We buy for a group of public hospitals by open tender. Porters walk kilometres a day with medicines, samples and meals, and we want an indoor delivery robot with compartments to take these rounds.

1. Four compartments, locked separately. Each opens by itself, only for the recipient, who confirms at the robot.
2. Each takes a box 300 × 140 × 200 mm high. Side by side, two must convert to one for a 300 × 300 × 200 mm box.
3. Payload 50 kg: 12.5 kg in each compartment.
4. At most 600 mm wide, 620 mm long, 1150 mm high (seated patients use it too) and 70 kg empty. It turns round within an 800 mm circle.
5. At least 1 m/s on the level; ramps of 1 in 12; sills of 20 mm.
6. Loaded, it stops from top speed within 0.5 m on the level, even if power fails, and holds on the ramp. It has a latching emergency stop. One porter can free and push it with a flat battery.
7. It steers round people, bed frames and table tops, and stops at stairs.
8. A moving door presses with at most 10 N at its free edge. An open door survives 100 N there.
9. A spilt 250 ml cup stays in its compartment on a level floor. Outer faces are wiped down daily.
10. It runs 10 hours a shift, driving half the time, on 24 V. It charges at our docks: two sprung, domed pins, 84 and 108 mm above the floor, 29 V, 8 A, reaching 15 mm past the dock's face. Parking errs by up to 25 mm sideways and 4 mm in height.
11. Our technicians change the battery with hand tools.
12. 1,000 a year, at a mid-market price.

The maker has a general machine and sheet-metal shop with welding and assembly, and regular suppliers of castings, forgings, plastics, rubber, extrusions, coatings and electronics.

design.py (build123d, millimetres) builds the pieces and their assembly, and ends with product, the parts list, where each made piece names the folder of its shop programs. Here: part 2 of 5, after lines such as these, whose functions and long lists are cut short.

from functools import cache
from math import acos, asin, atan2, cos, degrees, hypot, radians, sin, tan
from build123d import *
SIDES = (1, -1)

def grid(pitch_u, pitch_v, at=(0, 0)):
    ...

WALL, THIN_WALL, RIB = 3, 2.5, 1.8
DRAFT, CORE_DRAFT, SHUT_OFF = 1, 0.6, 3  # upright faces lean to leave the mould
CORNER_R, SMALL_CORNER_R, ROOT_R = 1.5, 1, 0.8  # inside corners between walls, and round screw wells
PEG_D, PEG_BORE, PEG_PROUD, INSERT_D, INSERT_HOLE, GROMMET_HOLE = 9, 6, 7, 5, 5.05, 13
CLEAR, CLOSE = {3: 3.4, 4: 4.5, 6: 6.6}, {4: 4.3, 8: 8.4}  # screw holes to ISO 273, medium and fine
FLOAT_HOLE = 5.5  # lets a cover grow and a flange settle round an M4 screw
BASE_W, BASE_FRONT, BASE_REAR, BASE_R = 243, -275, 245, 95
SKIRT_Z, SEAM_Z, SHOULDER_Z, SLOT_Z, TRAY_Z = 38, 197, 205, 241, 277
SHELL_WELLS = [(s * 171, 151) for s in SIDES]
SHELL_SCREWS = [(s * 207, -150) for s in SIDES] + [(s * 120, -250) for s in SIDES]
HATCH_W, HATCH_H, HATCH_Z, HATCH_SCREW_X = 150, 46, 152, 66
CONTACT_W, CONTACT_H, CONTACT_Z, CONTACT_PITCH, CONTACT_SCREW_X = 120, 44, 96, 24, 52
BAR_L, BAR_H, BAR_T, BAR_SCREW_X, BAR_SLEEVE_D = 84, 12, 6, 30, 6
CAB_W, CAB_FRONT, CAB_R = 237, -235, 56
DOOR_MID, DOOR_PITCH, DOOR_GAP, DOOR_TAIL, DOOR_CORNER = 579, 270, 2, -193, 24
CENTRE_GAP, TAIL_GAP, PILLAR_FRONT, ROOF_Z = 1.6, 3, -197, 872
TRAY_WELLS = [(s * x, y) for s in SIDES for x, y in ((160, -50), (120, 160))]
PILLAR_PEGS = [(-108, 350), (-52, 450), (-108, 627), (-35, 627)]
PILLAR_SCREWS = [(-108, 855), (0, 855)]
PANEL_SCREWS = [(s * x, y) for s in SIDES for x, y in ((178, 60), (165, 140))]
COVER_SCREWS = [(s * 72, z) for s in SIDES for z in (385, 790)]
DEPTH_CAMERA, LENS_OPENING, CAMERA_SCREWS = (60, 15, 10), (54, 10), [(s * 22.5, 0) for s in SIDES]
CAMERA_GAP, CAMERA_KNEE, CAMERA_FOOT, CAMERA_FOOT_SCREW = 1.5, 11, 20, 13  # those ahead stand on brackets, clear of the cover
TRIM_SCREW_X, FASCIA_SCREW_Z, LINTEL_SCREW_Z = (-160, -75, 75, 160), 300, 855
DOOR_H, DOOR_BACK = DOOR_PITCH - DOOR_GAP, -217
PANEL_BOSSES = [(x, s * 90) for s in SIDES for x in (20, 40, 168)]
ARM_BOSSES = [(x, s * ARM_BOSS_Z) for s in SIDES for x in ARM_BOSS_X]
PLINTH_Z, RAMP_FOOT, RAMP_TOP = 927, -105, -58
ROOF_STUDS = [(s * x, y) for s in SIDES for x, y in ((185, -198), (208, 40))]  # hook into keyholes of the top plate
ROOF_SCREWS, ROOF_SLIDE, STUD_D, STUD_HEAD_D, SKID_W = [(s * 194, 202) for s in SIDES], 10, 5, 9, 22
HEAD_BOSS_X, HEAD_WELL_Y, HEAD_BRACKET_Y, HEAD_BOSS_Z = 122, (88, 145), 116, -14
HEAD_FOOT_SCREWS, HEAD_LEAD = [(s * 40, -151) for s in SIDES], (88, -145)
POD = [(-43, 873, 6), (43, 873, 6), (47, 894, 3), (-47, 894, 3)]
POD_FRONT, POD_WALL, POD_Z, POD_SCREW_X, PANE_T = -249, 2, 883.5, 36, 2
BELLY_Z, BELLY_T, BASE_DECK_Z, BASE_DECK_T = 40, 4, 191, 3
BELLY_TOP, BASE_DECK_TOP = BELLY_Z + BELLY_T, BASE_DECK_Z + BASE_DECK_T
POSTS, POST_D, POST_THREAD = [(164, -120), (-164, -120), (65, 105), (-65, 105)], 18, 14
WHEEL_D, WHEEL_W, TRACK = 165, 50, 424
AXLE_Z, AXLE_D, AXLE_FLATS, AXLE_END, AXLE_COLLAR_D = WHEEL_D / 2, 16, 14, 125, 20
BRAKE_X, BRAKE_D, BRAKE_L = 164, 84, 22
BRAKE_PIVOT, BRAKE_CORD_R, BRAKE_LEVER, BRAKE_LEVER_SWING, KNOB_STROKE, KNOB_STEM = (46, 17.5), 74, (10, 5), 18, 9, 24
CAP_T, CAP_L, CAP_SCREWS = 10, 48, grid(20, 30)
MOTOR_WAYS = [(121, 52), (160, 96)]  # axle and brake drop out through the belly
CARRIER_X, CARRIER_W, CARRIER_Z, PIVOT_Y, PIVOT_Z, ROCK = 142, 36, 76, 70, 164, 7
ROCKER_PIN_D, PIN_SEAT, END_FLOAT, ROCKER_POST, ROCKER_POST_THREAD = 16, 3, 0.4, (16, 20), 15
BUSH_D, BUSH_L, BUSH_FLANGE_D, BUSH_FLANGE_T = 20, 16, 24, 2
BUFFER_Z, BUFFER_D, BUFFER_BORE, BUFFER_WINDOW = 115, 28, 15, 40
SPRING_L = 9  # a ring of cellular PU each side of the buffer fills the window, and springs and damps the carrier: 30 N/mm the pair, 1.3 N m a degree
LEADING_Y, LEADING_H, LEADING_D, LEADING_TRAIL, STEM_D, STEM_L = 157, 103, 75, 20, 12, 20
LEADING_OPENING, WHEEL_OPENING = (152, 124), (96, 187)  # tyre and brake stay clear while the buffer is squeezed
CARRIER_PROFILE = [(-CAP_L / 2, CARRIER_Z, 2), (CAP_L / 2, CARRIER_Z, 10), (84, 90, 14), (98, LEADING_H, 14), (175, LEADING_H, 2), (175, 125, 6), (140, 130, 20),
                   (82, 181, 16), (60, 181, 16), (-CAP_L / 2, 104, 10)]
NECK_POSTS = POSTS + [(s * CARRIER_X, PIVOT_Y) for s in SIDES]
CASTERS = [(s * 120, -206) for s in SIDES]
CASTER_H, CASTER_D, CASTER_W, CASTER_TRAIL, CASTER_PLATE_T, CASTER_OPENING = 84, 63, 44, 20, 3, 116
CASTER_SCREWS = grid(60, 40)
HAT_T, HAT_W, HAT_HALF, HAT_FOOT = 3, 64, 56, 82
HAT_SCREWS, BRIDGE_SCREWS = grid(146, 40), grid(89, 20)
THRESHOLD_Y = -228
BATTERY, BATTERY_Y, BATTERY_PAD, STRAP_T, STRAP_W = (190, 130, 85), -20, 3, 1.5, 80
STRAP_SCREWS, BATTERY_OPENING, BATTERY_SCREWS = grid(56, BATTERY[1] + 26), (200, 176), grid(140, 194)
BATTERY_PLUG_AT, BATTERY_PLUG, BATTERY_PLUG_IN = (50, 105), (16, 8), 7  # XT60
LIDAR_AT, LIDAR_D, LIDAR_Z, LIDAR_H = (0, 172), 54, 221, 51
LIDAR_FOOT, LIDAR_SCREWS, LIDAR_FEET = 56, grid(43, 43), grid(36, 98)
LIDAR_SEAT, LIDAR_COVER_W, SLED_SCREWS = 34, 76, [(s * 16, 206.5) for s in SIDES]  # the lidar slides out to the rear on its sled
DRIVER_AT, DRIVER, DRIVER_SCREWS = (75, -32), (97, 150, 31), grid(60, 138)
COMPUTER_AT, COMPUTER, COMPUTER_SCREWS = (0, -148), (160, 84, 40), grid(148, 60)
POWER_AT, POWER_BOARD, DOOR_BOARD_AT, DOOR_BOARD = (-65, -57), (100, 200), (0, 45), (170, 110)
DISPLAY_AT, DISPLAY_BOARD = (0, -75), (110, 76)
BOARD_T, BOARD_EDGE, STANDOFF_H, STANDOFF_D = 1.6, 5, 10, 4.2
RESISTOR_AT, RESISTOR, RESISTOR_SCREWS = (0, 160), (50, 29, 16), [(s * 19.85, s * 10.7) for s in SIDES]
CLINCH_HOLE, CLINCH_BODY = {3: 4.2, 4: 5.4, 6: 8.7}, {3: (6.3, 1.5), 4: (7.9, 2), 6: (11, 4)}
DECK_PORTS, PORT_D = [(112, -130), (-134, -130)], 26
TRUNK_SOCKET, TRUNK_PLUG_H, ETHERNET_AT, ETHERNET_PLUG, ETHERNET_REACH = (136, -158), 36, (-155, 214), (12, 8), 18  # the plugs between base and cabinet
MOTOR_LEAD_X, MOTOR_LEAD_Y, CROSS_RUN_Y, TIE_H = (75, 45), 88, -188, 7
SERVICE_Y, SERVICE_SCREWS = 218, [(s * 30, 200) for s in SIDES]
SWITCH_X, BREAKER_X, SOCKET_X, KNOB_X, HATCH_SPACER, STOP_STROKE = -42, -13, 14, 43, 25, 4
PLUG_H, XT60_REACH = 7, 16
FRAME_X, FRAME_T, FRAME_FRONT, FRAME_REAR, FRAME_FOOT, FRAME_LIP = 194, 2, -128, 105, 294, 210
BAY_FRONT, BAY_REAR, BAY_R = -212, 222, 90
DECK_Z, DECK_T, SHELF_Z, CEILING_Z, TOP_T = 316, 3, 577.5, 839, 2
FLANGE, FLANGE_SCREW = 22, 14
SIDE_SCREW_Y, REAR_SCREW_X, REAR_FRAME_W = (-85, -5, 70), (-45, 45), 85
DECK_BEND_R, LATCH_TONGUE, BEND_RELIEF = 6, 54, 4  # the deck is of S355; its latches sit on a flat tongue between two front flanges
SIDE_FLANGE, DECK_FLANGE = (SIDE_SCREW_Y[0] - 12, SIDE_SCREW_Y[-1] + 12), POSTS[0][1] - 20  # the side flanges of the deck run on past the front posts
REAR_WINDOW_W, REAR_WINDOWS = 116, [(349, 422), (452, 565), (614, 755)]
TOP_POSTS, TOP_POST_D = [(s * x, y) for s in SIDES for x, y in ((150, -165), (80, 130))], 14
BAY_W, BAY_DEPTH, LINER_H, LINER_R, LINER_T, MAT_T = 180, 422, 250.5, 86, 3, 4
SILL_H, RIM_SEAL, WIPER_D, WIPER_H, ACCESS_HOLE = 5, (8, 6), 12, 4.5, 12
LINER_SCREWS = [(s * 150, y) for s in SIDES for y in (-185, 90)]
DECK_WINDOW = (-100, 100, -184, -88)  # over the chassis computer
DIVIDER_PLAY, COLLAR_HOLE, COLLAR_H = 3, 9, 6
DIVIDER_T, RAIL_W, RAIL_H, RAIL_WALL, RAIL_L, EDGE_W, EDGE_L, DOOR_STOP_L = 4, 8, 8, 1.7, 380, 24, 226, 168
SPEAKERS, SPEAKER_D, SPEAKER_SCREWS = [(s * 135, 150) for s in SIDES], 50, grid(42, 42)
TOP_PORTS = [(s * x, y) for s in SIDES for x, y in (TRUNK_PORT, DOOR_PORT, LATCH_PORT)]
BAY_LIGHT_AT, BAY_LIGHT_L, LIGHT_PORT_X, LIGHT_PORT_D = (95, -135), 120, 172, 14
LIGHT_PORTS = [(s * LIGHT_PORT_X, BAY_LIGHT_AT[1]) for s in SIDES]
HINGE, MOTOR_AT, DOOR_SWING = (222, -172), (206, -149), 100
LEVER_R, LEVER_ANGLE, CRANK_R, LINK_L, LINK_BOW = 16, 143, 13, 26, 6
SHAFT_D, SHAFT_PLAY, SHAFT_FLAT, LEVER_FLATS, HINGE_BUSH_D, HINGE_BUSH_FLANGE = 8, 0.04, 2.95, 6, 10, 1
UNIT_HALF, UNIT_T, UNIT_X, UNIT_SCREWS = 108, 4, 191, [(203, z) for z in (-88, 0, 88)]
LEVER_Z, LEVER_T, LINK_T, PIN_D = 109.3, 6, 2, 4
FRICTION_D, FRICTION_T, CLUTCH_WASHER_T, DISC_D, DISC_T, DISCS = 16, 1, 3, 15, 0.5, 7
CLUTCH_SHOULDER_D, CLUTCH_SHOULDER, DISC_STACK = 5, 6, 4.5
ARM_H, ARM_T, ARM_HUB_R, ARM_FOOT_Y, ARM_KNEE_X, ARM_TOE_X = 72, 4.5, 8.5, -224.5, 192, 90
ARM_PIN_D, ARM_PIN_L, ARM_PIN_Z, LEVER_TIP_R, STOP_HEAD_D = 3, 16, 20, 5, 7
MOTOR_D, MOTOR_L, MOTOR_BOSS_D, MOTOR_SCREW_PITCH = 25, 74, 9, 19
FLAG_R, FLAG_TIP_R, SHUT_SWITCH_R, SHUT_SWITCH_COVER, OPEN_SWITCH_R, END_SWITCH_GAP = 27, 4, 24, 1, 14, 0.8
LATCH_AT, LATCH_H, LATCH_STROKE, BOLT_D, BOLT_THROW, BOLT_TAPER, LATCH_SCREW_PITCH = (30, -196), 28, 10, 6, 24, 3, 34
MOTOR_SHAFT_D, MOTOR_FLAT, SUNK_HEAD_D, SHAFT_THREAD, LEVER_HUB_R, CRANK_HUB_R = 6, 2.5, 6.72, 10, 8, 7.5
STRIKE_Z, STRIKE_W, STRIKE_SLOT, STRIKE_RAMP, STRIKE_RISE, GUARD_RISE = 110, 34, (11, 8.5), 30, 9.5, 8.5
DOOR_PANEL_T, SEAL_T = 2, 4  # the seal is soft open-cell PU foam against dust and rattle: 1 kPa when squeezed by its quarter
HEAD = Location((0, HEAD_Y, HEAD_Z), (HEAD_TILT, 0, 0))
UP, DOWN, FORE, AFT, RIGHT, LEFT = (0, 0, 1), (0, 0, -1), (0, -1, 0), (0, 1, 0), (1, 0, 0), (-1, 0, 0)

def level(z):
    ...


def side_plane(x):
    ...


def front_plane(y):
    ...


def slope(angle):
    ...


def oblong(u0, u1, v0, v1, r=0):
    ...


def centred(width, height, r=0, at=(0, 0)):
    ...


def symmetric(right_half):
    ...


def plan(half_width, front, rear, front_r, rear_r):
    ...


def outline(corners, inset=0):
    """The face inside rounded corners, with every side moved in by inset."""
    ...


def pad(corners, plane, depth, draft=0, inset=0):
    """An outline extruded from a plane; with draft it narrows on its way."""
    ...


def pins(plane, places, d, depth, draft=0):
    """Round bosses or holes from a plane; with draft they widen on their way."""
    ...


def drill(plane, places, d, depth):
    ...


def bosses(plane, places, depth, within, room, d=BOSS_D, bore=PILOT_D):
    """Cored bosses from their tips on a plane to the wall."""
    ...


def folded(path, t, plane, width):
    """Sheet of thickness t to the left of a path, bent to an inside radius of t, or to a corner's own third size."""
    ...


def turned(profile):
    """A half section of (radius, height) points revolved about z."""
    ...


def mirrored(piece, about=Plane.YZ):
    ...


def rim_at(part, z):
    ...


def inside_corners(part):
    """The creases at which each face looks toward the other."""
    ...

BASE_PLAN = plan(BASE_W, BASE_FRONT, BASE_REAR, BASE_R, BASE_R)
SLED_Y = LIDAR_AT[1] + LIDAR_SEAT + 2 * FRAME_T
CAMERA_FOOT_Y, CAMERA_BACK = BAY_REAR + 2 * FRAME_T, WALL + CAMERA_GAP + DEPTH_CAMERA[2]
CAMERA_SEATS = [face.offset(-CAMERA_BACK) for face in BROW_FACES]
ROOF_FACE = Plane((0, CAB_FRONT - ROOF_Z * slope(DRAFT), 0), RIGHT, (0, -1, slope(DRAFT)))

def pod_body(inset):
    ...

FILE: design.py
def make_sensor_pod():
    with BuildPart() as part:
        add(pod_body(0) - pod_body(POD_WALL))
        add(bosses(front_plane(CAB_FRONT + 1), [(s * POD_SCREW_X, POD_Z) for s in SIDES], 20, pod_body(POD_WALL / 2), pod_body(POD_WALL)))
        split(bisect_by=ROOF_FACE)
        add(pad(centred(54, 11, 2, (0, POD_Z)), front_plane(POD_FRONT), -POD_WALL), mode=Mode.SUBTRACT)
    return part.part


def make_sensor_window():
    return pad([(x, z - POD_Z, r) for x, z, r in POD], level(0), PANE_T, inset=2.8)


# Screw holes drawn at 3, 4, 5 or 6 are tapped; sheet thinner than its screw has press nuts. Machine screws carry a locking patch.
# Chassis

def around(centres, pattern):
    return [(x + u, y + v) for x, y in centres for u, v in pattern]


def board_holes(size, at=(0, 0)):
    """In the corners and, on a large board, in the middle of each side."""
    steps = (1, 0, -1) if max(size) > 120 else SIDES
    return [(at[0] + i * (size[0] / 2 - BOARD_EDGE), at[1] + j * (size[1] / 2 - BOARD_EDGE)) for i in steps for j in steps if i or j]


BRIDGE_HOLES = [(x, y) for x, y in around(CASTERS, BRIDGE_SCREWS) if abs(x) < CASTERS[0][0]]
THRESHOLD_HOLES = around([(0, THRESHOLD_Y)], CASTER_SCREWS)
STRAP_HOLES, BATTERY_HOLES = around([(0, BATTERY_Y)], STRAP_SCREWS), around([(0, BATTERY_Y)], BATTERY_SCREWS)
MODULE_HOLES = around([LIDAR_AT], LIDAR_FEET) + around([COMPUTER_AT], COMPUTER_SCREWS)
DRIVER_HOLES, RESISTOR_HOLES = around([DRIVER_AT], DRIVER_SCREWS), around([RESISTOR_AT], [(-x, y) for x, y in RESISTOR_SCREWS])
ROCKER_GAP, ROCKER_PINS = CARRIER_W + 2 * BUSH_FLANGE_T + END_FLOAT, [(PIVOT_Y, PIVOT_Z), (PIVOT_Y, BUFFER_Z)]
ROCKER_POSTS = around(NECK_POSTS[4:], [(s * (ROCKER_GAP + ROCKER_POST[0]) / 2, 0) for s in SIDES])
LEADING_CASTERS = [(s * CARRIER_X, LEADING_Y) for s in SIDES]
LATCHES = [(s * LATCH_AT[0], LATCH_AT[1]) for s in SIDES]
LATCH_EARS = [(s * LATCH_SCREW_PITCH / 2, 0) for s in SIDES]
LATCH_HOLES = around(LATCHES, LATCH_EARS)


def make_belly_plate():
    """Its rim runs round both ends, and backs the bumpers."""
    with BuildPart() as part:
        with BuildSketch():
            add(outline(BASE_PLAN, 2))
            with Locations(*CASTERS):
                Circle(CASTER_OPENING / 2, mode=Mode.SUBTRACT)
            with GridLocations(TRACK + 40, 0, 2, 1):
                RectangleRounded(*WHEEL_OPENING, 12, mode=Mode.SUBTRACT)
            with Locations((0, THRESHOLD_Y)):
                RectangleRounded(CASTER_W + 8, CASTER_D + 7, 5, mode=Mode.SUBTRACT)
            with GridLocations(TRACK, 0, 2, 1):
                for x, width in MOTOR_WAYS:
                    RectangleRounded(TRACK - 2 * x, width, 6, mode=Mode.SUBTRACT)
            with Locations(*LEADING_CASTERS):
                SlotOverall(*LEADING_OPENING, rotation=90, mode=Mode.SUBTRACT)  # the leading casters swivel and rock here
            with Locations((0, BATTERY_Y)):
                RectangleRounded(*BATTERY_OPENING, 6, mode=Mode.SUBTRACT)
        extrude(amount=BELLY_T)
        drill(level(0), POSTS, CLEAR[6], BELLY_T)
        drill(level(0), ROCKER_POSTS, CLOSE[8], BELLY_T)
        drill(level(0), around(CASTERS, HAT_SCREWS), CLEAR[6] + 0.9, BELLY_T)
        drill(level(0), BATTERY_HOLES + SERVICE_SCREWS, 4, BELLY_T)
    return part.part


def hat(half, foot, height, t, plane, width):
    """A hat section, measured inside."""
    return folded([(-foot, 0), (-half, 0), (-half, height), (half, height), (half, 0), (foot, 0)], t, plane.offset(-width / 2), width)


def make_caster_bracket():
    height = CASTER_H - BELLY_TOP
    with BuildPart() as part:
        add(hat(HAT_HALF, HAT_FOOT, height, HAT_T, Plane.XZ, HAT_W))
        drill(level(0), HAT_SCREWS, CLINCH_HOLE[6], HAT_T)
        drill(level(height), CASTER_SCREWS, CLINCH_HOLE[6], HAT_T)
        drill(level(height), BRIDGE_SCREWS, CLEAR[6] + 0.9, HAT_T)
    return part.part


def make_threshold_plate():
    with BuildPart() as part:
        add(pad(symmetric([(44, THRESHOLD_Y - 30, 6), (84, THRESHOLD_Y, 6), (84, THRESHOLD_Y + 42, 6)]), level(0), HAT_T))
        drill(level(0), BRIDGE_HOLES + THRESHOLD_HOLES, CLINCH_HOLE[6], HAT_T)
    return part.part


AXLE_SEAT, AXLE_SLOT, POST_H = AXLE_Z + AXLE_FLATS / 2, AXLE_D + 0.1, BASE_DECK_Z - BELLY_TOP


def tap(plane, places, thread, core, depth=POST_THREAD):
    """Blind tapped holes along a plane's normal."""
    floor = depth + 4
    hole = turned([(0, 0), (thread / 2, 0), (thread / 2, depth), (core / 2, depth), (core / 2, floor), (0, floor + core / 2 / slope(59))])
    add([plane * Pos(place) * hole for place in places], mode=Mode.SUBTRACT)


def make_axle_carrier():
    """The axle's flat stands 0.5 proud of the slot, so the cap squeezes it. The window round the buffer ends the travel both ways."""
    flank = side_plane(-CARRIER_W / 2)
    with BuildPart() as part:
        add(pad(CARRIER_PROFILE, flank, CARRIER_W))
        for place, d in zip(ROCKER_PINS, (BUSH_D, BUFFER_WINDOW)):
            drill(flank, [place], d, CARRIER_W)
        chamfer([edge for edge in part.edges() if edge.is_closed], 0.5)
        add(pad(oblong(-AXLE_SLOT / 2, AXLE_SLOT / 2, 0, AXLE_SEAT), flank, CARRIER_W), mode=Mode.SUBTRACT)
        tap(level(CARRIER_Z), CAP_SCREWS, 6, 5)
        drill(level(LEADING_H), [(0, LEADING_Y)], STEM_D, 30)
    return part.part


def make_rocker_post():
    """Stands between belly and deck, one on each side of a carrier, and seats the ends of its two pins."""
    face, places = side_plane(ROCKER_POST[0] / 2), [(0, z - BELLY_TOP) for _, z in ROCKER_PINS]
    with BuildPart() as part:
        add(pad(centred(*ROCKER_POST), level(0), POST_H))
        drill(face, places, CLOSE[8], -ROCKER_POST[0])
        drill(face, places, ROCKER_PIN_D + 0.05, -PIN_SEAT)
        for end in (level(0), Plane((0, 0, POST_H), z_dir=DOWN)):
            tap(end, [(0, 0)], 8, 6.8, ROCKER_POST_THREAD)
    return part.part


def make_axle_cap():
    """Its four screws are tightened evenly to 7 N m."""
    with BuildPart() as part:
        add(pad(centred(CARRIER_W, CAP_L, 4), level(0), CAP_T))
        drill(level(0), CAP_SCREWS, CLEAR[6], CAP_T)
    return part.part


def tapped_bar(d, length, thread=6, depth=POST_THREAD, core=5):
    """A round bar, chamfered and tapped at both ends."""
    r, hole = d / 2, depth + 4
    end = [(0, hole + core / 2 / slope(59)), (core / 2, hole), (core / 2, depth), (thread / 2, depth), (thread / 2, 0), (r - 0.5, 0), (r, 0.5)]
    end = end if length > 2 * hole + core else end[2:]
    return turned(end + [(x, length - z) for x, z in reversed(end)])


def make_rocker_pin():
    return tapped_bar(ROCKER_PIN_D - SHAFT_PLAY, ROCKER_GAP + 2 * PIN_SEAT, 8, core=6.8)


def make_base_post():
    return tapped_bar(POST_D, POST_H)


def make_neck_post():
    return tapped_bar(POST_D, DECK_Z - BASE_DECK_TOP)


def make_top_post():
    return tapped_bar(TOP_POST_D, ROOF_Z - CEILING_Z - FRAME_T)


def sleeve(bore, outside, length):
    return turned([(bore / 2, 0), (outside / 2, 0), (outside / 2, length), (bore / 2, length)])


def make_bump_buffer():
    return sleeve(BUFFER_BORE, BUFFER_D, CARRIER_W - 2 * SPRING_L)


def make_rocker_spring():
    return sleeve(BUFFER_BORE, BUFFER_WINDOW + 0.6, SPRING_L)


def make_battery_tray():
    """Closes the belly's opening. With the robot on its stand the battery drops out on it, and power board, fuses and servo driver lie open."""
    length, width, _ = BATTERY
    half = length / 2 + 0.5 + STRAP_T
    with BuildPart() as part:
        add(folded([(-half, 22), (-half, 0), (half, 0), (half, 22)], STRAP_T, front_plane(width / 2), width))
        add(pad(centred(length - 8, BATTERY_OPENING[1] + 34, 6), level(0), STRAP_T))
        drill(level(0), STRAP_SCREWS, FLOAT_HOLE, STRAP_T)
        drill(level(0), BATTERY_SCREWS, CLEAR[4], STRAP_T)
    return part.part


def make_battery_strap():
    _, width, height = BATTERY
    with BuildPart() as part:
        add(hat(width / 2 + 0.5, width / 2 + 21, height + BATTERY_PAD - 1, STRAP_T, Plane.YZ, STRAP_W))
        drill(level(0), STRAP_SCREWS, CLINCH_HOLE[4], STRAP_T)
    return part.part


def make_battery_pad():
    return pad(centred(STRAP_W, BATTERY[1] - 16, 3), level(0), BATTERY_PAD)


def make_base_deck():
    with BuildPart() as part:
        with BuildSketch():
            add(outline(BASE_PLAN, 14))
            with Locations((0, BASE_FRONT)):
                RectangleRounded(76, 140, 8, mode=Mode.SUBTRACT)  # passes the stop button as the shell comes down
        extrude(amount=BASE_DECK_T)
        drill(level(0), NECK_POSTS, CLEAR[6], BASE_DECK_T)
        drill(level(0), ROCKER_POSTS, CLOSE[8], BASE_DECK_T)
        drill(level(0), DECK_PORTS, PORT_D, BASE_DECK_T)
        drill(level(0), [TRUNK_SOCKET], 12.3, BASE_DECK_T)
        drill(level(0), MODULE_HOLES + DRIVER_HOLES + SHELL_WELLS + SHELL_SCREWS, CLINCH_HOLE[4], BASE_DECK_T)
        drill(level(0), RESISTOR_HOLES, CLINCH_HOLE[3], BASE_DECK_T)
        drill(level(0), board_holes(POWER_BOARD, POWER_AT), STANDOFF_D, BASE_DECK_T)
    return part.part


def make_lidar_bracket():
    """Stays on the deck. The sled lies on its top, with the heads of the lidar's screws in the holes."""
    height = LIDAR_Z - 2 * FRAME_T - BASE_DECK_TOP
    with BuildPart() as part:
        add(hat(LIDAR_SEAT, 57, height, FRAME_T, Plane.YZ, LIDAR_FOOT + 4))
        drill(level(0), LIDAR_FEET, FLOAT_HOLE, FRAME_T)
        drill(level(height), LIDAR_SCREWS, 7, FRAME_T)
        drill(front_plane(LIDAR_SEAT), [(x, z - BASE_DECK_TOP) for x, z in SLED_SCREWS], CLINCH_HOLE[4], -FRAME_T)
    return part.part


def make_lidar_sled():
    path = [(SLED_Y, SEAM_Z + 2), (SLED_Y, LIDAR_Z), (LIDAR_AT[1] - LIDAR_FOOT / 2, LIDAR_Z)]
    with BuildPart() as part:
        add(folded(path, FRAME_T, side_plane(-LIDAR_FOOT / 2), LIDAR_FOOT))
        drill(level(LIDAR_Z), around([LIDAR_AT], LIDAR_SCREWS), CLEAR[3], -FRAME_T)
        drill(front_plane(SLED_Y), SLED_SCREWS, FLOAT_HOLE, FRAME_T)
    return part.part


HATCH_HOLES = [(s * HATCH_SCREW_X, HATCH_Z) for s in SIDES]
CONTACT_HOLES = [(s * CONTACT_SCREW_X, CONTACT_Z) for s in SIDES]
PANEL_PARTS = [(x, HATCH_Z) for x in (BREAKER_X, SOCKET_X, KNOB_X)]
BAR_HOLES, CONTACT_DEPTH = grid(2 * BAR_SCREW_X, CONTACT_PITCH), BASE_REAR + 2 - SERVICE_Y


def make_service_panel():
    face = front_plane(SERVICE_Y)
    with BuildPart() as part:
        add(folded([(SERVICE_Y - 27, BELLY_TOP), (SERVICE_Y, BELLY_TOP), (SERVICE_Y, HATCH_Z + 28)], FRAME_T, side_plane(-HATCH_W / 2), HATCH_W))
        drill(level(BELLY_TOP), SERVICE_SCREWS, CLEAR[4], FRAME_T)
        drill(face, HATCH_HOLES + CONTACT_HOLES, CLINCH_HOLE[4], FRAME_T)
        drill(face, PANEL_PARTS, 12.3, FRAME_T)
        add(pad(centred(19, 12.7, at=(SWITCH_X, HATCH_Z)), face, FRAME_T), mode=Mode.SUBTRACT)
        add(pad(centred(78, 36, 4, (0, CONTACT_Z)), face, FRAME_T), mode=Mode.SUBTRACT)
    return part.part


def contact_body(inset):
    with BuildPart() as part:
        add(pad(centred(CONTACT_W, CONTACT_H, 6), level(-inset), CONTACT_DEPTH, DRAFT, inset))
        add(pins(level(THIN_WALL - inset), [(x, 0) for x, _ in CONTACT_HOLES], 9.5 + 1.4 * inset, 30, DRAFT), mode=Mode.SUBTRACT)
    return part.part


def make_contact_block():
    with BuildPart() as part:
        add(contact_body(0) - contact_body(THIN_WALL))
        fillet(inside_corners(part), ROOT_R)
        drill(level(0), [(x, 0) for x, _ in CONTACT_HOLES], CLEAR[4] + 0.3, THIN_WALL)
        drill(level(CONTACT_DEPTH), BAR_HOLES, BAR_SLEEVE_D + 0.2, -THIN_WALL)
    return part.part


def make_contact_bar():
    with BuildPart() as part:
        add(pad(oblong(-BAR_H / 2, BAR_H / 2, 0, BAR_T, 1), side_plane(-BAR_L / 2), BAR_L))
        drill(level(0), [(s * BAR_SCREW_X, 0) for s in SIDES], 4, BAR_T)
    return part.part


def make_service_hatch():
    with BuildPart() as part:
        add(pad(centred(HATCH_W, HATCH_H, 6), level(0), WALL))
        drill(level(0), [(x, 0) for x, _ in HATCH_HOLES], CLEAR[4], WALL)
    return part.part


# Cabinet frame and bays

DECK_SCREW_Z, SHELF_SCREW_Z, CEILING_SCREW_Z = DECK_Z - FLANGE_SCREW, SHELF_Z + FLANGE_SCREW, CEILING_Z - FLANGE_SCREW
FLANGE_ROWS = (DECK_SCREW_Z, SHELF_SCREW_Z, CEILING_SCREW_Z)
SIDE_HOLES = [(y, z) for z in FLANGE_ROWS for y in SIDE_SCREW_Y]
REAR_HOLES = [(x, z) for z in FLANGE_ROWS for x in REAR_SCREW_X]


def flange(edge, t, r, way, plane, width):
    """A flange turned up (1) or down (-1) from a plate on z = 0, with its outer face at edge and an inside radius of r."""
    out, z = 1 if edge > 0 else -1, 0 if way > 0 else t
    path = [(edge - out * (2 * t + r), z), (edge, z, r), (edge, way * FLANGE)]
    return folded(path[::out * way], t, plane, width)


def bay_plate(t, r, way, flange_front=SIDE_FLANGE[0]):
    with BuildPart() as part:
        add(pad(plan(FRAME_X - t - r, BAY_FRONT + t + r, BAY_REAR - t - r, 3, BAY_R), level(0), t))
        add(flange(BAY_REAR, t, r, way, side_plane(-60), 120))
        drill(front_plane(BAY_REAR), [(x, way * FLANGE_SCREW) for x in REAR_SCREW_X], CLINCH_HOLE[4], t)
        for s in SIDES:
            add(flange(s * FRAME_X, t, r, way, front_plane(SIDE_FLANGE[1]), SIDE_FLANGE[1] - flange_front))
            drill(side_plane(s * FRAME_X), [(y, way * FLANGE_SCREW) for y in SIDE_SCREW_Y], CLINCH_HOLE[4], -s * t)
    return part.part


def latch_plate(t, blank, screw_z):
    with BuildPart() as part:
        add(blank)
        drill(front_plane(BAY_FRONT), [(x, screw_z) for x in TRIM_SCREW_X], CLEAR[4], -t)
        drill(level(0), LATCHES, BOLT_D + 1.5, t)
        drill(level(0), LATCH_HOLES, CLINCH_HOLE[3], t)
    return part.part


def make_cabinet_deck():
    tongue = pad(oblong(-LATCH_TONGUE, LATCH_TONGUE, BAY_FRONT, LATCH_AT[1], 3), level(0), DECK_T)
    flanges = [flange(BAY_FRONT, DECK_T, DECK_BEND_R, -1, side_plane(s * BAY_W), s * (LATCH_TONGUE + BEND_RELIEF - BAY_W)) for s in SIDES]
    with BuildPart() as part:
        add(latch_plate(DECK_T, [bay_plate(DECK_T, DECK_BEND_R, -1, DECK_FLANGE), tongue, *flanges], FASCIA_SCREW_Z - DECK_Z))
        drill(level(0), NECK_POSTS, CLEAR[6], DECK_T)
        drill(level(0), TRAY_WELLS + LINER_SCREWS, CLINCH_HOLE[4], DECK_T)
        add(pad(oblong(*DECK_WINDOW, 8), level(0), DECK_T), mode=Mode.SUBTRACT)
    return part.part


def make_shelf():
    with BuildPart() as part:
        add([bay_plate(DECK_T, DECK_T, 1), pad(oblong(-BAY_W, BAY_W, BAY_FRONT, 0, 3), level(0), DECK_T)])
        drill(level(0), LINER_SCREWS, CLINCH_HOLE[4], DECK_T)
    return part.part


def make_ceiling():
    front = flange(BAY_FRONT, FRAME_T, FRAME_T, 1, side_plane(-BAY_W), 2 * BAY_W)
    with BuildPart() as part:
        add(latch_plate(FRAME_T, [bay_plate(FRAME_T, FRAME_T, -1), front], LINTEL_SCREW_Z - CEILING_Z))
        drill(level(0), TOP_POSTS, CLEAR[6], FRAME_T)
        drill(level(0), PANEL_SCREWS, CLINCH_HOLE[4], FRAME_T)
        drill(level(0), LIGHT_PORTS, LIGHT_PORT_D, FRAME_T)
    return part.part


@cache
def make_right_frame():
    web, top, shoulder = side_plane(FRAME_X), ROOF_Z - 7, CEILING_Z - 5
    front = FRAME_FRONT + 2 * FRAME_T
    shape = [(front, FRAME_FOOT, 3), (FRAME_REAR, FRAME_FOOT, 8), (FRAME_REAR, shoulder, 8), (14, shoulder, 6), (14, top, 6), (front, top, 3)]
    with BuildPart() as part:
        add(pad(shape, web, FRAME_T))
        add(folded([(FRAME_X, front + FRAME_T), (FRAME_X, FRAME_FRONT), (FRAME_LIP, FRAME_FRONT)], FRAME_T, level(DOOR_MID - 250), 500))
        for middle in (DOOR_MID - DOOR_PITCH / 2, DOOR_MID + DOOR_PITCH / 2):
            add(pad(centred(52, 140, 12, (-4, middle + 8)), web, FRAME_T), mode=Mode.SUBTRACT)
            drill(front_plane(FRAME_FRONT), [(x, middle + z) for x, z in UNIT_SCREWS], CLOSE[4], -FRAME_T)
        drill(web, SIDE_HOLES, CLOSE[4], FRAME_T)
        drill(web, PILLAR_SCREWS, FLOAT_HOLE, FRAME_T)
        drill(web, PILLAR_PEGS, GROMMET_HOLE, FRAME_T)
    return part.part


def make_left_frame():
    return mirrored(make_right_frame())


def camera_knee(seat):
    """The height of a camera bracket's bend, and the way that its foot runs from there: up (1) or down (-1)."""
    way = 1 if seat.z_dir.Z > 0 else -1
    return seat.from_local_coords((0, -way * CAMERA_KNEE)).Z, way


def camera_foot_holes(seat):
    knee, way = camera_knee(seat)
    return [(x, knee + way * CAMERA_FOOT_SCREW) for x, _ in CAMERA_SCREWS]


CAMERA_FOOT_HOLES = [hole for seat in CAMERA_SEATS for hole in camera_foot_holes(seat)]


def camera_bracket(seat):
    knee, way = camera_knee(seat)
    tip = seat.from_local_coords((0, way * DEPTH_CAMERA[1] / 2))
    path = [(tip.Y, tip.Z), (CAMERA_FOOT_Y, knee), (CAMERA_FOOT_Y, knee + way * CAMERA_FOOT)]
    with BuildPart() as part:
        add(folded(path[::way], FRAME_T, side_plane(-DEPTH_CAMERA[0] / 2), DEPTH_CAMERA[0]))
        drill(seat, CAMERA_SCREWS, CLEAR[3], -FRAME_T)
        drill(front_plane(CAMERA_FOOT_Y), camera_foot_holes(seat), CLOSE[4], FRAME_T)
    return part.part


def make_upper_camera_bracket():
    return camera_bracket(CAMERA_SEATS[0])


def make_lower_camera_bracket():
    return camera_bracket(CAMERA_SEATS[1])


def make_rear_frame():
    face = front_plane(BAY_REAR)
    with BuildPart() as part:
        add(pad(oblong(-REAR_FRAME_W, REAR_FRAME_W, FRAME_FOOT, CEILING_Z - 6, 6), face, -FRAME_T))
        for foot, top in REAR_WINDOWS:
            add(pad(oblong(-REAR_WINDOW_W / 2, REAR_WINDOW_W / 2, foot, top, 12), face, -FRAME_T), mode=Mode.SUBTRACT)
        drill(face, REAR_HOLES, FLOAT_HOLE, -FRAME_T)
        drill(face, COVER_SCREWS + CAMERA_FOOT_HOLES, CLINCH_HOLE[4], -FRAME_T)
    return part.part

def make_top_plate():
    with BuildPart() as part:
        with BuildSketch():
            add(outline(plan(CAB_W, CAB_FRONT + ROOF_SLIDE, BASE_REAR, CAB_R, BASE_R), WALL + 1))
            with Locations(*around(ROOF_STUDS, [(0, ROOF_SLIDE)])):
                Circle(STUD_HEAD_D / 2 + 1, mode=Mode.SUBTRACT)
                with Locations((0, -ROOF_SLIDE / 2 - 1)):
                    SlotCenterToCenter(ROOF_SLIDE, STUD_D + 1, rotation=90, mode=Mode.SUBTRACT)
            with Locations(*[(s * (FRAME_X - 21), y) for s in SIDES for y, _ in PILLAR_SCREWS]):
                RectangleRounded(28, 38, 6, mode=Mode.SUBTRACT)  # a key reaches the pillars' screws
            with Locations(*SPEAKERS), GridLocations(0, 8, 1, 4):
                SlotOverall(34, 4.4, mode=Mode.SUBTRACT)
            with Locations((0, BASE_REAR)):
                RectangleRounded(10, 32, 3, mode=Mode.SUBTRACT)  # lead of the tail light
        extrude(amount=TOP_T)
        drill(level(0), TOP_POSTS, CLEAR[6], TOP_T)
        drill(level(0), TOP_PORTS, PORT_D, TOP_T)
        drill(level(0), ROOF_SCREWS, FLOAT_HOLE, TOP_T)
        drill(level(0), around(SPEAKERS, SPEAKER_SCREWS), CLINCH_HOLE[3], TOP_T)
        drill(level(0), board_holes(DOOR_BOARD, DOOR_BOARD_AT) + board_holes(DISPLAY_BOARD, DISPLAY_AT), STANDOFF_D, TOP_T)
    return part.part


def make_head_bracket():
    floor, under = PLINTH_Z + THIN_WALL, HEAD_BOSS_Z - FRAME_T
    knee, end = [(HEAD * Pos(0, y, under)).position for y in (82, HEAD_BRACKET_Y)]
    seat = Plane(HEAD).offset(under)
    with BuildPart() as part:
        add(folded([(knee.Y - 34, floor), (knee.Y, floor), (knee.Y, knee.Z), (end.Y, end.Z)], FRAME_T, side_plane(-55), 110))
        add(pad(centred(2 * HEAD_BOSS_X + 16, 22, 4, (0, HEAD_BRACKET_Y)), seat, FRAME_T))
        drill(seat, [(s * HEAD_BOSS_X, HEAD_BRACKET_Y) for s in SIDES], CLEAR[4], FRAME_T)
        drill(level(floor), HEAD_FOOT_SCREWS, CLINCH_HOLE[4], FRAME_T)
    return part.part


def liner_body(inset, height=LINER_H):
    """A sill along the front and a ridge under the divider make each bay's floor a tray for 0.3 l."""
    floor = plan(BAY_W + DIVIDER_T / 2 + LINER_T, BAY_FRONT - 20, BAY_FRONT + BAY_DEPTH + LINER_T, 15, LINER_R)
    sill = [(-300, -5, 0), (BAY_FRONT + 14, -5, 0), (BAY_FRONT + 14, 0, 0), (BAY_FRONT + 8, 0, 5), (BAY_FRONT + 4, SILL_H, 2), (-300, SILL_H, 0)]
    ridge = symmetric([(20, -5, 0), (20, 0, 0), (13, 0, 6), (7, SILL_H, 3)])
    with BuildPart() as part:
        add(pad(floor, level(inset), height, -DRAFT, inset))
        fillet(rim_at(part, inset), 10 - inset)
        add(pad(sill, side_plane(-300), 600, inset=-inset), mode=Mode.SUBTRACT)
        add(pad(ridge, front_plane(300), 600, inset=-inset), mode=Mode.SUBTRACT)
    return part.part


@cache
def make_upper_liner():
    with BuildPart() as part:
        add(liner_body(0) - liner_body(LINER_T))
        split(bisect_by=front_plane(BAY_FRONT), keep=Keep.BOTTOM)
        drill(level(0), LINER_SCREWS, FLOAT_HOLE, LINER_T)
    return part.part


def make_liner():
    """The lower one passes the latch bolts, and a key to the screws that hold the cabinet on its base."""
    with BuildPart() as part:
        add(make_upper_liner())
        drill(level(0), LATCHES, COLLAR_HOLE, LINER_T)
        drill(level(0), NECK_POSTS, ACCESS_HOLE, LINER_T)
    return part.part


def make_liner_mat():
    """Closed-cell PE foam, which soaks nothing up."""
    with BuildPart() as part:
        add(pad(plan(BAY_W + 3, BAY_FRONT + 4, BAY_REAR - 12, 3, BAY_R - 6), level(0), MAT_T))
        drill(level(0), NECK_POSTS + LATCHES, WIPER_D + 2, MAT_T)
        drill(level(0), LINER_SCREWS + LATCH_HOLES + TRAY_WELLS, BOLT_D + 3, MAT_T)
    return part.part


BAY_FLOORS = [z + DECK_T + MAT_T + LINER_T for z in (DECK_Z, SHELF_Z)]
BAY_H = SHELF_Z - BAY_FLOORS[0]


def make_divider():
    """A closed wall that follows the liner's back; it is drawn out by its edge."""
    height = BAY_H - SILL_H - 2 * RAIL_WALL - DIVIDER_PLAY
    back = [(BAY_DEPTH - 0.5 + z * slope(DRAFT), z, r) for z, r in ((0, 4), (height, 8))]
    return pad([(RAIL_WALL, 0, 4), *back, (RAIL_WALL, height, 4)], level(0), DIVIDER_T)


RAIL_SECTION = symmetric([(RAIL_W / 2, 0, 0), (RAIL_W / 2, RAIL_H, 0), (RAIL_W / 2 - RAIL_WALL, RAIL_H, 0), (RAIL_W / 2 - RAIL_WALL, RAIL_WALL, 0)])


def make_divider_rail():
    return pad(RAIL_SECTION, level(0), RAIL_L)


def make_door_stop():
    """Under the shelf's front edge, for the top of a lower door's seal."""
    return pad(RAIL_SECTION, level(0), DOOR_STOP_L)


EDGE_SECTION = symmetric([(EDGE_W / 2, 0, 0), (EDGE_W / 2, RAIL_WALL, 0), (RAIL_W / 2, RAIL_WALL, 0), *RAIL_SECTION[1:4]])


def make_divider_edge():
    """The face that the seals of both doors close on."""
    return pad(EDGE_SECTION, level(0), EDGE_L)


# Door drive

def polar(centre, r, angle):
    return centre[0] + r * cos(radians(angle)), centre[1] + r * sin(radians(angle))


def bearing(a, b):
    return degrees(atan2(b[1] - a[1], b[0] - a[0]))


def crank_angle(door_angle):
    """Where the crank stands when the door is open by this angle."""
    pin = polar(HINGE, LEVER_R, LEVER_ANGLE + door_angle)
    span = hypot(pin[0] - MOTOR_AT[0], pin[1] - MOTOR_AT[1])
    return bearing(MOTOR_AT, pin) + degrees(acos((CRANK_R**2 + span**2 - LINK_L**2) / (2 * CRANK_R * span)))


LEVER_PIN, CRANK_PIN = polar(HINGE, LEVER_R, LEVER_ANGLE), polar(MOTOR_AT, CRANK_R, crank_angle(0))
MOTOR_HOLES = [(0, s * MOTOR_SCREW_PITCH / 2) for s in SIDES]


def off_flank(r, distance):
    """The angle from a hinge lever's middle to the point at radius r that lies this far outside its flank."""
    return degrees(asin((LEVER_HUB_R + distance) / r) - asin((LEVER_HUB_R - FLAG_TIP_R) / FLAG_R))


# The lever's trailing flank passes the middle of the shut switch at 2.4 degrees, well inside the reach of the strike's ramp
END_SWITCHES = [polar(HINGE, SHUT_SWITCH_R, LEVER_ANGLE - off_flank(SHUT_SWITCH_R, -SHUT_SWITCH_COVER)), polar(HINGE, OPEN_SWITCH_R, LEVER_ANGLE + DOOR_SWING)]
LEVER_TOP, MOTOR_Z = LEVER_Z + LEVER_T, UNIT_HALF - UNIT_T
CRANK_Z = LEVER_TOP + FRICTION_T
CRANK_TOP = CRANK_Z + LEVER_T
DISC_Z = CRANK_TOP + FRICTION_T + CLUTCH_WASHER_T
SHAFT_HALF = LEVER_TOP - 0.3
SHAFT_TOP = DISC_Z + DISC_STACK - CLUTCH_SHOULDER
SHAFT_L = SHAFT_HALF + SHAFT_TOP
SHAFT_FLATS = [(0, SHAFT_HALF - LEVER_Z), (SHAFT_HALF + LEVER_Z, SHAFT_L)]
ARM_PIN_WAY = (*polar((0, 0), 1, LEVER_ANGLE - 90), 0)
# With the door wide open, the flank of each lever meets the head of a screw in the bracket's ear
DOOR_STOP = polar(HINGE, LEVER_R, LEVER_ANGLE + DOOR_SWING + off_flank(LEVER_R, STOP_HEAD_D / 2))
CLIP_EYE = [(215, -143, 0), (227, -157.3, 0), (233.2, -153, 2), (233.2, -138.5, 2), (228, -131.8, 2), (218.2, -131.8, 2)]


def make_hinge_bracket():
    root, (x, y), inner = FRAME_FRONT - 2 * UNIT_T - 1, HINGE, UNIT_HALF - UNIT_T
    ear = [(UNIT_X, root, 0), (UNIT_X, y + 2, 10), (x - 16, y - 21.2, 6), (x + 7, y - 21.2, 5.3), (x + 9, y - 8, 6), (x + 9, y + 10, 6), (FRAME_LIP, root, 0)]
    with BuildPart() as part:
        add(folded([(root, -UNIT_HALF), (FRAME_FRONT, -UNIT_HALF), (FRAME_FRONT, UNIT_HALF), (root, UNIT_HALF)], UNIT_T, side_plane(UNIT_X),
                   FRAME_LIP - UNIT_X))
        for z in (-UNIT_HALF, inner):
            add(pad(ear, level(z), UNIT_T))
            drill(level(z), [HINGE], HINGE_BUSH_D, UNIT_T)
            drill(level(z), [DOOR_STOP], CLEAR[4], UNIT_T)
        drill(level(-UNIT_HALF), END_SWITCHES, 5, UNIT_T)
        drill(front_plane(FRAME_FRONT), UNIT_SCREWS, CLINCH_HOLE[4], UNIT_T)
        drill(level(inner), [MOTOR_AT], MOTOR_BOSS_D + 0.2, UNIT_T)
        with Locations((*MOTOR_AT, UNIT_HALF)), Locations(*MOTOR_HOLES):
            CounterSinkHole(CLEAR[3] / 2, SUNK_HEAD_D / 2, UNIT_T, 90)
    return part.part


def arm_section():
    x, y = HINGE
    path = [(x, y + ARM_T / 2), (ARM_KNEE_X, y + ARM_T / 2, 14), (ARM_KNEE_X, ARM_FOOT_Y + ARM_T, 4), (ARM_TOE_X, ARM_FOOT_Y + ARM_T)]
    with BuildSketch() as section:
        add(folded(path, ARM_T, level(-1), 1).faces().sort_by(Axis.Z)[-1])
        with Locations(HINGE):
            Circle(ARM_HUB_R)
        fillet([corner for corner in section.vertices() if x - ARM_HUB_R < corner.X < x], 3)
        with Locations(HINGE):
            Circle(SHAFT_D / 2 + 0.1, mode=Mode.SUBTRACT)
    return section.face()


def make_hinge_arm():
    with BuildPart() as part:
        extrude(arm_section(), ARM_H / 2, both=True)
        drill(front_plane(ARM_FOOT_Y), ARM_BOSSES, CLEAR[4], -ARM_T)
        for s in SIDES:
            drill(Plane((*HINGE, s * ARM_PIN_Z), z_dir=ARM_PIN_WAY).offset(-ARM_HUB_R - 1), [(0, 0)], ARM_PIN_D, 2 * ARM_HUB_R + 2)
    return part.part


def make_hinge_shaft():
    with BuildPart() as part:
        add(tapped_bar(SHAFT_D - SHAFT_PLAY, SHAFT_L, 4, SHAFT_THREAD, 3.3))
        for start, end in SHAFT_FLATS:
            add([pad(centred(2, SHAFT_D, at=(s * (SHAFT_FLAT + 1), 0)), level(start), end - start) for s in SIDES], mode=Mode.SUBTRACT)
        drill(front_plane(SHAFT_D), [(0, SHAFT_HALF + s * ARM_PIN_Z) for s in SIDES], ARM_PIN_D, 2 * SHAFT_D)
    return part.part


def lever_blank(hub_r, length, tip_r=LEVER_TIP_R):
    lean = 90 - degrees(asin((hub_r - tip_r) / length))
    with BuildPart() as part:
        with BuildSketch():
            with BuildLine():
                hub = CenterArc((0, 0), hub_r, lean, 360 - 2 * lean)
                tip = CenterArc((length, 0), tip_r, -lean, 2 * lean)
                Line(hub @ 1, tip @ 0)
                Line(tip @ 1, hub @ 0)
            make_face()
        extrude(amount=LEVER_T)
    return part.part


def d_section(d, flat):
    with BuildSketch() as section:
        Circle(d / 2)
        split(bisect_by=side_plane(flat), keep=Keep.BOTTOM)
    return section.face()


def lever_bore(play=0):
    with BuildSketch() as section:
        Circle((SHAFT_D + play) / 2)
        Rectangle(LEVER_FLATS + play, 2 * SHAFT_D, mode=Mode.INTERSECT)
    return section.face()


def make_hinge_lever():
    with BuildPart() as part:
        add(lever_blank(LEVER_HUB_R, FLAG_R, FLAG_TIP_R))
        extrude(lever_bore(), LEVER_T, dir=UP, mode=Mode.SUBTRACT)
    return part.part


def make_clutch_lever():
    """Free on the hinge shaft: it turns the door by friction alone."""
    with BuildPart() as part:
        add(lever_blank(LEVER_HUB_R, LEVER_R))
        drill(level(0), [(0, 0)], SHAFT_D + 0.02, LEVER_T)
        drill(level(0), [(LEVER_R, 0)], 3, LEVER_T)
    return part.part


def make_clutch_washer():
    """Keyed to the shaft, so that slipping cannot turn the clutch's screw."""
    with BuildPart() as part:
        add(pad(centred(FRICTION_D, FRICTION_D, 7), level(0), CLUTCH_WASHER_T))
        extrude(lever_bore(0.15), CLUTCH_WASHER_T, dir=UP, mode=Mode.SUBTRACT)
    return part.part


def crank_bore():
    return d_section(MOTOR_SHAFT_D + 0.02, MOTOR_FLAT + 0.01).rotate(Axis.Z, 180)


def make_door_crank():
    with BuildPart() as part:
        add(lever_blank(CRANK_HUB_R, CRANK_R))
        extrude(crank_bore(), LEVER_T, dir=UP, mode=Mode.SUBTRACT)
        drill(level(0), [(CRANK_R, 0)], 3, LEVER_T)
        drill(side_plane(0), [(0, LEVER_T / 2)], 3, -CRANK_HUB_R)
    return part.part


def make_door_link():
    """Bowed to pass the clutch."""
    eyes = [(0, 0), (LINK_L, 0)]
    with BuildPart() as part:
        with BuildSketch():
            with BuildLine():
                FilletPolyline(eyes[0], (LINK_BOW + 1, LINK_BOW), (LINK_L - LINK_BOW - 1, LINK_BOW), eyes[1], radius=10)
                offset(amount=PIN_D)
            make_face()
        extrude(amount=LINK_T)
        drill(level(0), eyes, PIN_D + 0.05, LINK_T)
    return part.part


DOOR_LINING = oblong(3, ARM_KNEE_X - 2, 2 - DOOR_H / 2, DOOR_H / 2 - 2, 4)


def make_door_panel():
    with BuildPart() as part:
        add(pad(DOOR_LINING, level(0), DOOR_PANEL_T))
        drill(level(0), PANEL_BOSSES, CLEAR[4], DOOR_PANEL_T)
    return part.part


def make_door_seal():
    with BuildPart() as part:
        add(pad(DOOR_LINING, level(0), SEAL_T))
        add(pad(oblong(8, BAY_W - 2, -STRIKE_Z - 4, STRIKE_Z + 4, 2), level(0), SEAL_T), mode=Mode.SUBTRACT)
    return part.part


STRIKE_HOLES, STRIKE_Y = [(x - LATCH_AT[0], z) for x, z in PANEL_BOSSES[:2]], DOOR_BACK + DOOR_PANEL_T
STRIKE_FOOT = STRIKE_HOLES[0][1] - 8


def make_door_strike():
    """Its ramp lifts a thrown bolt, so a door slams shut without power."""
    knee = LATCH_AT[1] + 10
    with BuildPart() as part:
        add(folded([(knee + STRIKE_RISE / slope(STRIKE_RAMP), STRIKE_Z - STRIKE_RISE), (knee, STRIKE_Z), (STRIKE_Y, STRIKE_Z), (STRIKE_Y, STRIKE_FOOT)], FRAME_T,
                   side_plane(-STRIKE_W / 2), STRIKE_W))
        drill(front_plane(STRIKE_Y), STRIKE_HOLES, CLEAR[4], -FRAME_T)
        add(pad(centred(*STRIKE_SLOT, 3, (0, LATCH_AT[1])), level(STRIKE_Z), -FRAME_T), mode=Mode.SUBTRACT)
    return part.part


def make_bolt_guard():
    """Roofs the bolt's tip, so that nothing in the bay can press it back."""
    back, roof = STRIKE_Y + FRAME_T, STRIKE_Z - GUARD_RISE
    with BuildPart() as part:
        add(folded([(LATCH_AT[1] + 18, roof), (back, roof), (back, STRIKE_FOOT)], FRAME_T, side_plane(-STRIKE_W / 2), STRIKE_W))
        drill(front_plane(back), STRIKE_HOLES, CLEAR[4], -FRAME_T)
    return part.part


def bare_board(size):
    with BuildPart() as part:
        add(pad(centred(*size, 3), level(0), BOARD_T))
        drill(level(0), board_holes(size), 3.2, BOARD_T)
    return part.part


def make_power_board():
    return bare_board(POWER_BOARD)


def make_door_board():
    return bare_board(DOOR_BOARD)


# Bought parts, to their outside sizes; small plugs and ring terminals are left off the leads

def screw(d, length, head, key, under=0):
    """Shank toward -z, head profile above it, hexagon socket of size key."""
    top = head[-1][1]
    with BuildPart() as part:
        add(turned([(0, -length), (0.39 * d, -length), (d / 2, 0.11 * d - length), (d / 2, under), *head, (0, top)]))
        with BuildSketch(level(top)):
            RegularPolygon(key / 2, 6, major_radius=False)
        extrude(amount=-0.35 * d, mode=Mode.SUBTRACT)
    return part.part


def button_screw(d, length):
    r, height, key = {3: (2.85, 1.65, 2), 4: (3.8, 2.2, 2.5), 6: (5.25, 3.3, 4), 8: (7, 4.4, 5)}[d]
    return screw(d, length, [(r, 0), (r, 0.15 * height), (0.9 * r, 0.4 * height), (0.46 * r, height)], key)


def cap_screw(d, length):
    r, key = {4: (STOP_HEAD_D / 2, 3), 6: (5, 5)}[d]
    return screw(d, length, [(r, 0), (r, 0.9 * d), (0.9 * r, d)], key)


def flanged_screw(length):
    return screw(4, length, [(4.7, 0), (4.7, 0.8), (3.6, 0.8), (1.8, 2.2)], 2.5)


def shoulder_screw(d, length, shoulder_d, shoulder, head_d):
    return screw(d, length, [(shoulder_d / 2, 0), (shoulder_d / 2, shoulder), (head_d / 2, shoulder), (head_d / 2, shoulder + 2.2)], (d + 1) / 2)


def grub_screw(d, length):
    return screw(d, length, [(0.45 * d, 0)], d / 2, -0.05 * d)


def tapping_screw(length):
    with BuildPart() as part:
        add(turned([(0, -length), (0.35, -length), (1.75, 2.8 - length), (1.75, 0), (3.3, 0), (3.3, 1.7), (2.25, 2.9), (0, 2.9)]))
        with BuildSketch(level(2.9)):
            Rectangle(3.6, 0.8)
            Rectangle(0.8, 3.6)
        extrude(amount=-1.5, mode=Mode.SUBTRACT)
    return part.part


def hexagon(flats, bore, height):
    with BuildPart() as part:
        with BuildSketch():
            RegularPolygon(flats / 2, 6, major_radius=False)
            Circle(bore / 2, mode=Mode.SUBTRACT)
        extrude(amount=height)
    return part.part


def stepped(bore, *steps):
    """A round part from steps of (diameter, from, to)."""
    return turned([(bore / 2, steps[0][1]), *[(d / 2, z) for d, *ends in steps for z in ends], (bore / 2, steps[-1][2])])


def grommet(hole, bore, sheet):
    return stepped(bore, (hole + 2, -1.5, 0), (hole, 0, sheet), (hole + 5, sheet, sheet + 1.5))


def press_nut(d):
    body, height = CLINCH_BODY[d]
    return stepped(d, (CLINCH_HOLE[d], -0.9, 0), (body, 0, height))


def make_lock_nut():
    with BuildPart() as part:
        add([hexagon(7, 4, 3.2), turned([(2, 3.2), (3.3, 3.2), (2.8, 5), (2, 5)])])
    return part.part


def make_tie_mount():
    """Its tie closes round a cable that runs along y."""
    with BuildPart() as part:
        add([pad(centred(19, 19, 2), level(0), 3.5), *pins(front_plane(2), [(0, TIE_H)], 8.4, 4)])
        drill(front_plane(2), [(0, TIE_H)], 6.4, 4)
    return part.part


def make_loom_clip():
    """Its jaws grip the edge of a hinge bracket's ear, and its eye gathers the door leads."""
    with BuildPart() as part:
        add(pad(CLIP_EYE, level(0), UNIT_T) - pad(CLIP_EYE, level(0), UNIT_T, inset=0.8))
        for z in (-0.8, UNIT_T):
            add(pad(oblong(11, 17, -4, 0.8), Plane(on_unit(CLIP_EYE[0][:2], z, bearing(*CLIP_EYE[:2]))), 0.8))
    return part.part


def make_hatch_spacer():
    with BuildPart() as part:
        add(hexagon(7, 4, HATCH_SPACER))
        add(pins(level(-6), [(0, 0)], 4, 12))
    return part.part


def make_hub_stator():
    """Along z, with the tyre's middle at 0 and the hollow axle pointing to -z."""
    end, collar, half = AXLE_END - TRACK / 2, BRAKE_X - TRACK / 2, WHEEL_W / 2
    with BuildPart() as part:
        add(stepped(0, (AXLE_D, end, collar), (AXLE_COLLAR_D, collar, -14), (104, -14, 14), (15, 14, half - 4)))
        for s in SIDES:
            add(pad(centred(4, 20, at=(s * (AXLE_FLATS / 2 + 2), 0)), level(end), collar - end), mode=Mode.SUBTRACT)
        drill(level(end), [(0, 0)], 8.5, 12)
    return part.part


def make_hub_brake():
    """Along z from its back. The horn toward y holds the release lever and anchors the cord's sheath."""
    (pivot_r, pivot_z), (width, t), top = BRAKE_PIVOT, BRAKE_LEVER, BRAKE_CORD_R + 6
    root, cheek = pivot_r - 10, pivot_r + 6
    with BuildPart() as part:
        add(sleeve(AXLE_COLLAR_D, BRAKE_D, BRAKE_L))
        add(pad([(root, 0, 0), (top, 0, 0), (top, 3, 0), (cheek, 3, 2), (cheek, BRAKE_L, 0), (root, BRAKE_L, 0)], side_plane(-8), 16))
        add(pad(oblong(pivot_r - 4, cheek, pivot_z - 6, pivot_z + t / 2), side_plane(-width / 2 - 0.2), width + 0.4), mode=Mode.SUBTRACT)
        add(pins(side_plane(-8), [BRAKE_PIVOT], 3, 16))
        drill(level(0), [(0, BRAKE_CORD_R)], 3.4, 3)
    return part.part


def make_brake_lever():
    (pivot_r, pivot_z), (width, t) = BRAKE_PIVOT, BRAKE_LEVER
    with BuildPart() as part:
        add(pad(oblong(pivot_r - t / 2, BRAKE_CORD_R + 5, pivot_z - t / 2, pivot_z + t / 2, t / 2), side_plane(-width / 2), width))
        drill(side_plane(-width / 2), [BRAKE_PIVOT], 3.06, width)
    return part.part


def make_release_bush():
    with BuildPart() as part:
        add(stepped(7, (10.5, -34, -11), (12, -11, 0), (17, 0, 2)))
        drill(level(-KNOB_STEM), [(0, 0)], 8.6, KNOB_STROKE + 2)
    return part.part


def make_release_knob():
    return stepped(0, (8.5, -KNOB_STEM, 2 - KNOB_STEM), (6.9, 2 - KNOB_STEM, 9), (22, 9, 14))


def make_panel_socket():
    return stepped(0, (10, -17, -11), (12, -11, 0), (16, 0, 2), (12, 2, 8))


def make_trunk_plug():
    return turned([(0, 8), (6, 8), (6, 2), (8, 2), (8, 26), (4.5, TRUNK_PLUG_H), (0, TRUNK_PLUG_H)])


def make_hub_wheel():
    half, r = WHEEL_W / 2, WHEEL_D / 2
    with BuildPart() as part:
        with BuildSketch(Plane.XZ):
            add(outline([(10.05, 1 - half, 0), (56, 1 - half, 0), (60, -half, 0), (r, -half, 9), (r, half, 9), (60, half, 0), (56, half - 1, 0),
                         (0, half - 1, 0),
                         (0, half - 3.9, 0), (7.55, half - 3.9, 0), (7.55, 14.1, 0), (52.5, 14.1, 0), (52.5, -14.1, 0), (10.05, -14.1, 0)]))
            with Locations((r, -8), (r, 8)):
                Rectangle(4, 2.5, mode=Mode.SUBTRACT)
        revolve(axis=Axis.Z)
    return part.part


def caster_plate():
    with BuildPart() as part:
        add(pad(centred(76, 56, 6), level(CASTER_H), -CASTER_PLATE_T))
        drill(level(CASTER_H), CASTER_SCREWS, CLEAR[6], -CASTER_PLATE_T)
    return part.part


def caster_leg(trail, top, axle=CASTER_D / 2):
    with BuildPart() as part:
        add(pad([(-trail - 11, axle - 11, 8), (-trail + 11, axle - 11, 8), (18, top, 0), (-20, top, 0)], side_plane(-5), 10))
        drill(side_plane(-5), [(-trail, axle)], 8.1, 10)
    return part.part


def caster_race(top):
    with BuildPart() as part:
        add(stepped(12.1, (44, top - 6, top)))
        drill(level(top), [(0, 0)], 18.2, -3)
    return part.part


def make_caster_plate():
    with BuildPart() as part:
        add([caster_plate(), caster_race(CASTER_H - CASTER_PLATE_T)])
    return part.part


def make_caster_stem():
    with BuildPart() as part:
        add([caster_race(LEADING_H - 6), Pos(0, 0, LEADING_H - 6) * hexagon(30, STEM_D, 6), stepped(0, (STEM_D, LEADING_H - 6, LEADING_H + STEM_L))])
    return part.part


def caster_fork(top, trail, wheel_d):
    race = top - 6.05
    with BuildPart() as part:
        add([caster_leg(trail, race - 6, wheel_d / 2), stepped(0, (44, race - 6, race), (12, race, race + 3.1), (18, race + 3.1, race + 5.5))])
    return part.part


def make_threshold_fork():
    with BuildPart() as part:
        add([caster_plate(), caster_leg(0, CASTER_H - CASTER_PLATE_T)])
    return part.part


def caster_wheel(d):
    half, r = CASTER_W / 2, d / 2
    with BuildPart() as part:
        with BuildSketch():
            add(outline(symmetric([(half, 0, 0), (half, r, 4), (5.2, r, 2), (5.2, 4, 0)])))
        revolve(axis=Axis.X)
    return part.part


def module(size, holes=(), ears=(0, 0)):
    """A boxed unit, with 2 mm ears for its screws."""
    with BuildPart() as part:
        add(pad(centred(size[0] - 2 * ears[0], size[1] - 2 * ears[1], 3), level(0), size[2]))
        if holes:
            add(pad(centred(*size[:2], 3), level(0), 2))
            drill(level(0), holes, CLEAR[4], 2)
    return part.part


def make_battery_plug():
    return pad(centred(*BATTERY_PLUG, 1), front_plane(-BATTERY_PLUG_IN), -BATTERY_PLUG_IN - XT60_REACH)


BATTERY_SOCKET = Pos(BATTERY_PLUG_AT[0], BATTERY[1] / 2, BATTERY_PLUG_AT[1] - BELLY_Z)


def make_battery():
    with BuildPart() as part:
        add(module(BATTERY))
        add(BATTERY_SOCKET * make_battery_plug(), mode=Mode.SUBTRACT)
    return part.part


def make_ethernet_plug():
    return pad(centred(*ETHERNET_PLUG, 0.5), side_plane(-ETHERNET_REACH), ETHERNET_REACH + 14)


COMPUTER_SIDE = COMPUTER[0] / 2 - 12
ETHERNET_SOCKET = Pos(-COMPUTER_SIDE, ETHERNET_AT[0] - COMPUTER_AT[1], ETHERNET_AT[1] - BASE_DECK_TOP)


def make_chassis_computer():
    with BuildPart() as part:
        add(module(COMPUTER, COMPUTER_SCREWS, (12, 0)))
        add(ETHERNET_SOCKET * make_ethernet_plug(), mode=Mode.SUBTRACT)
    return part.part
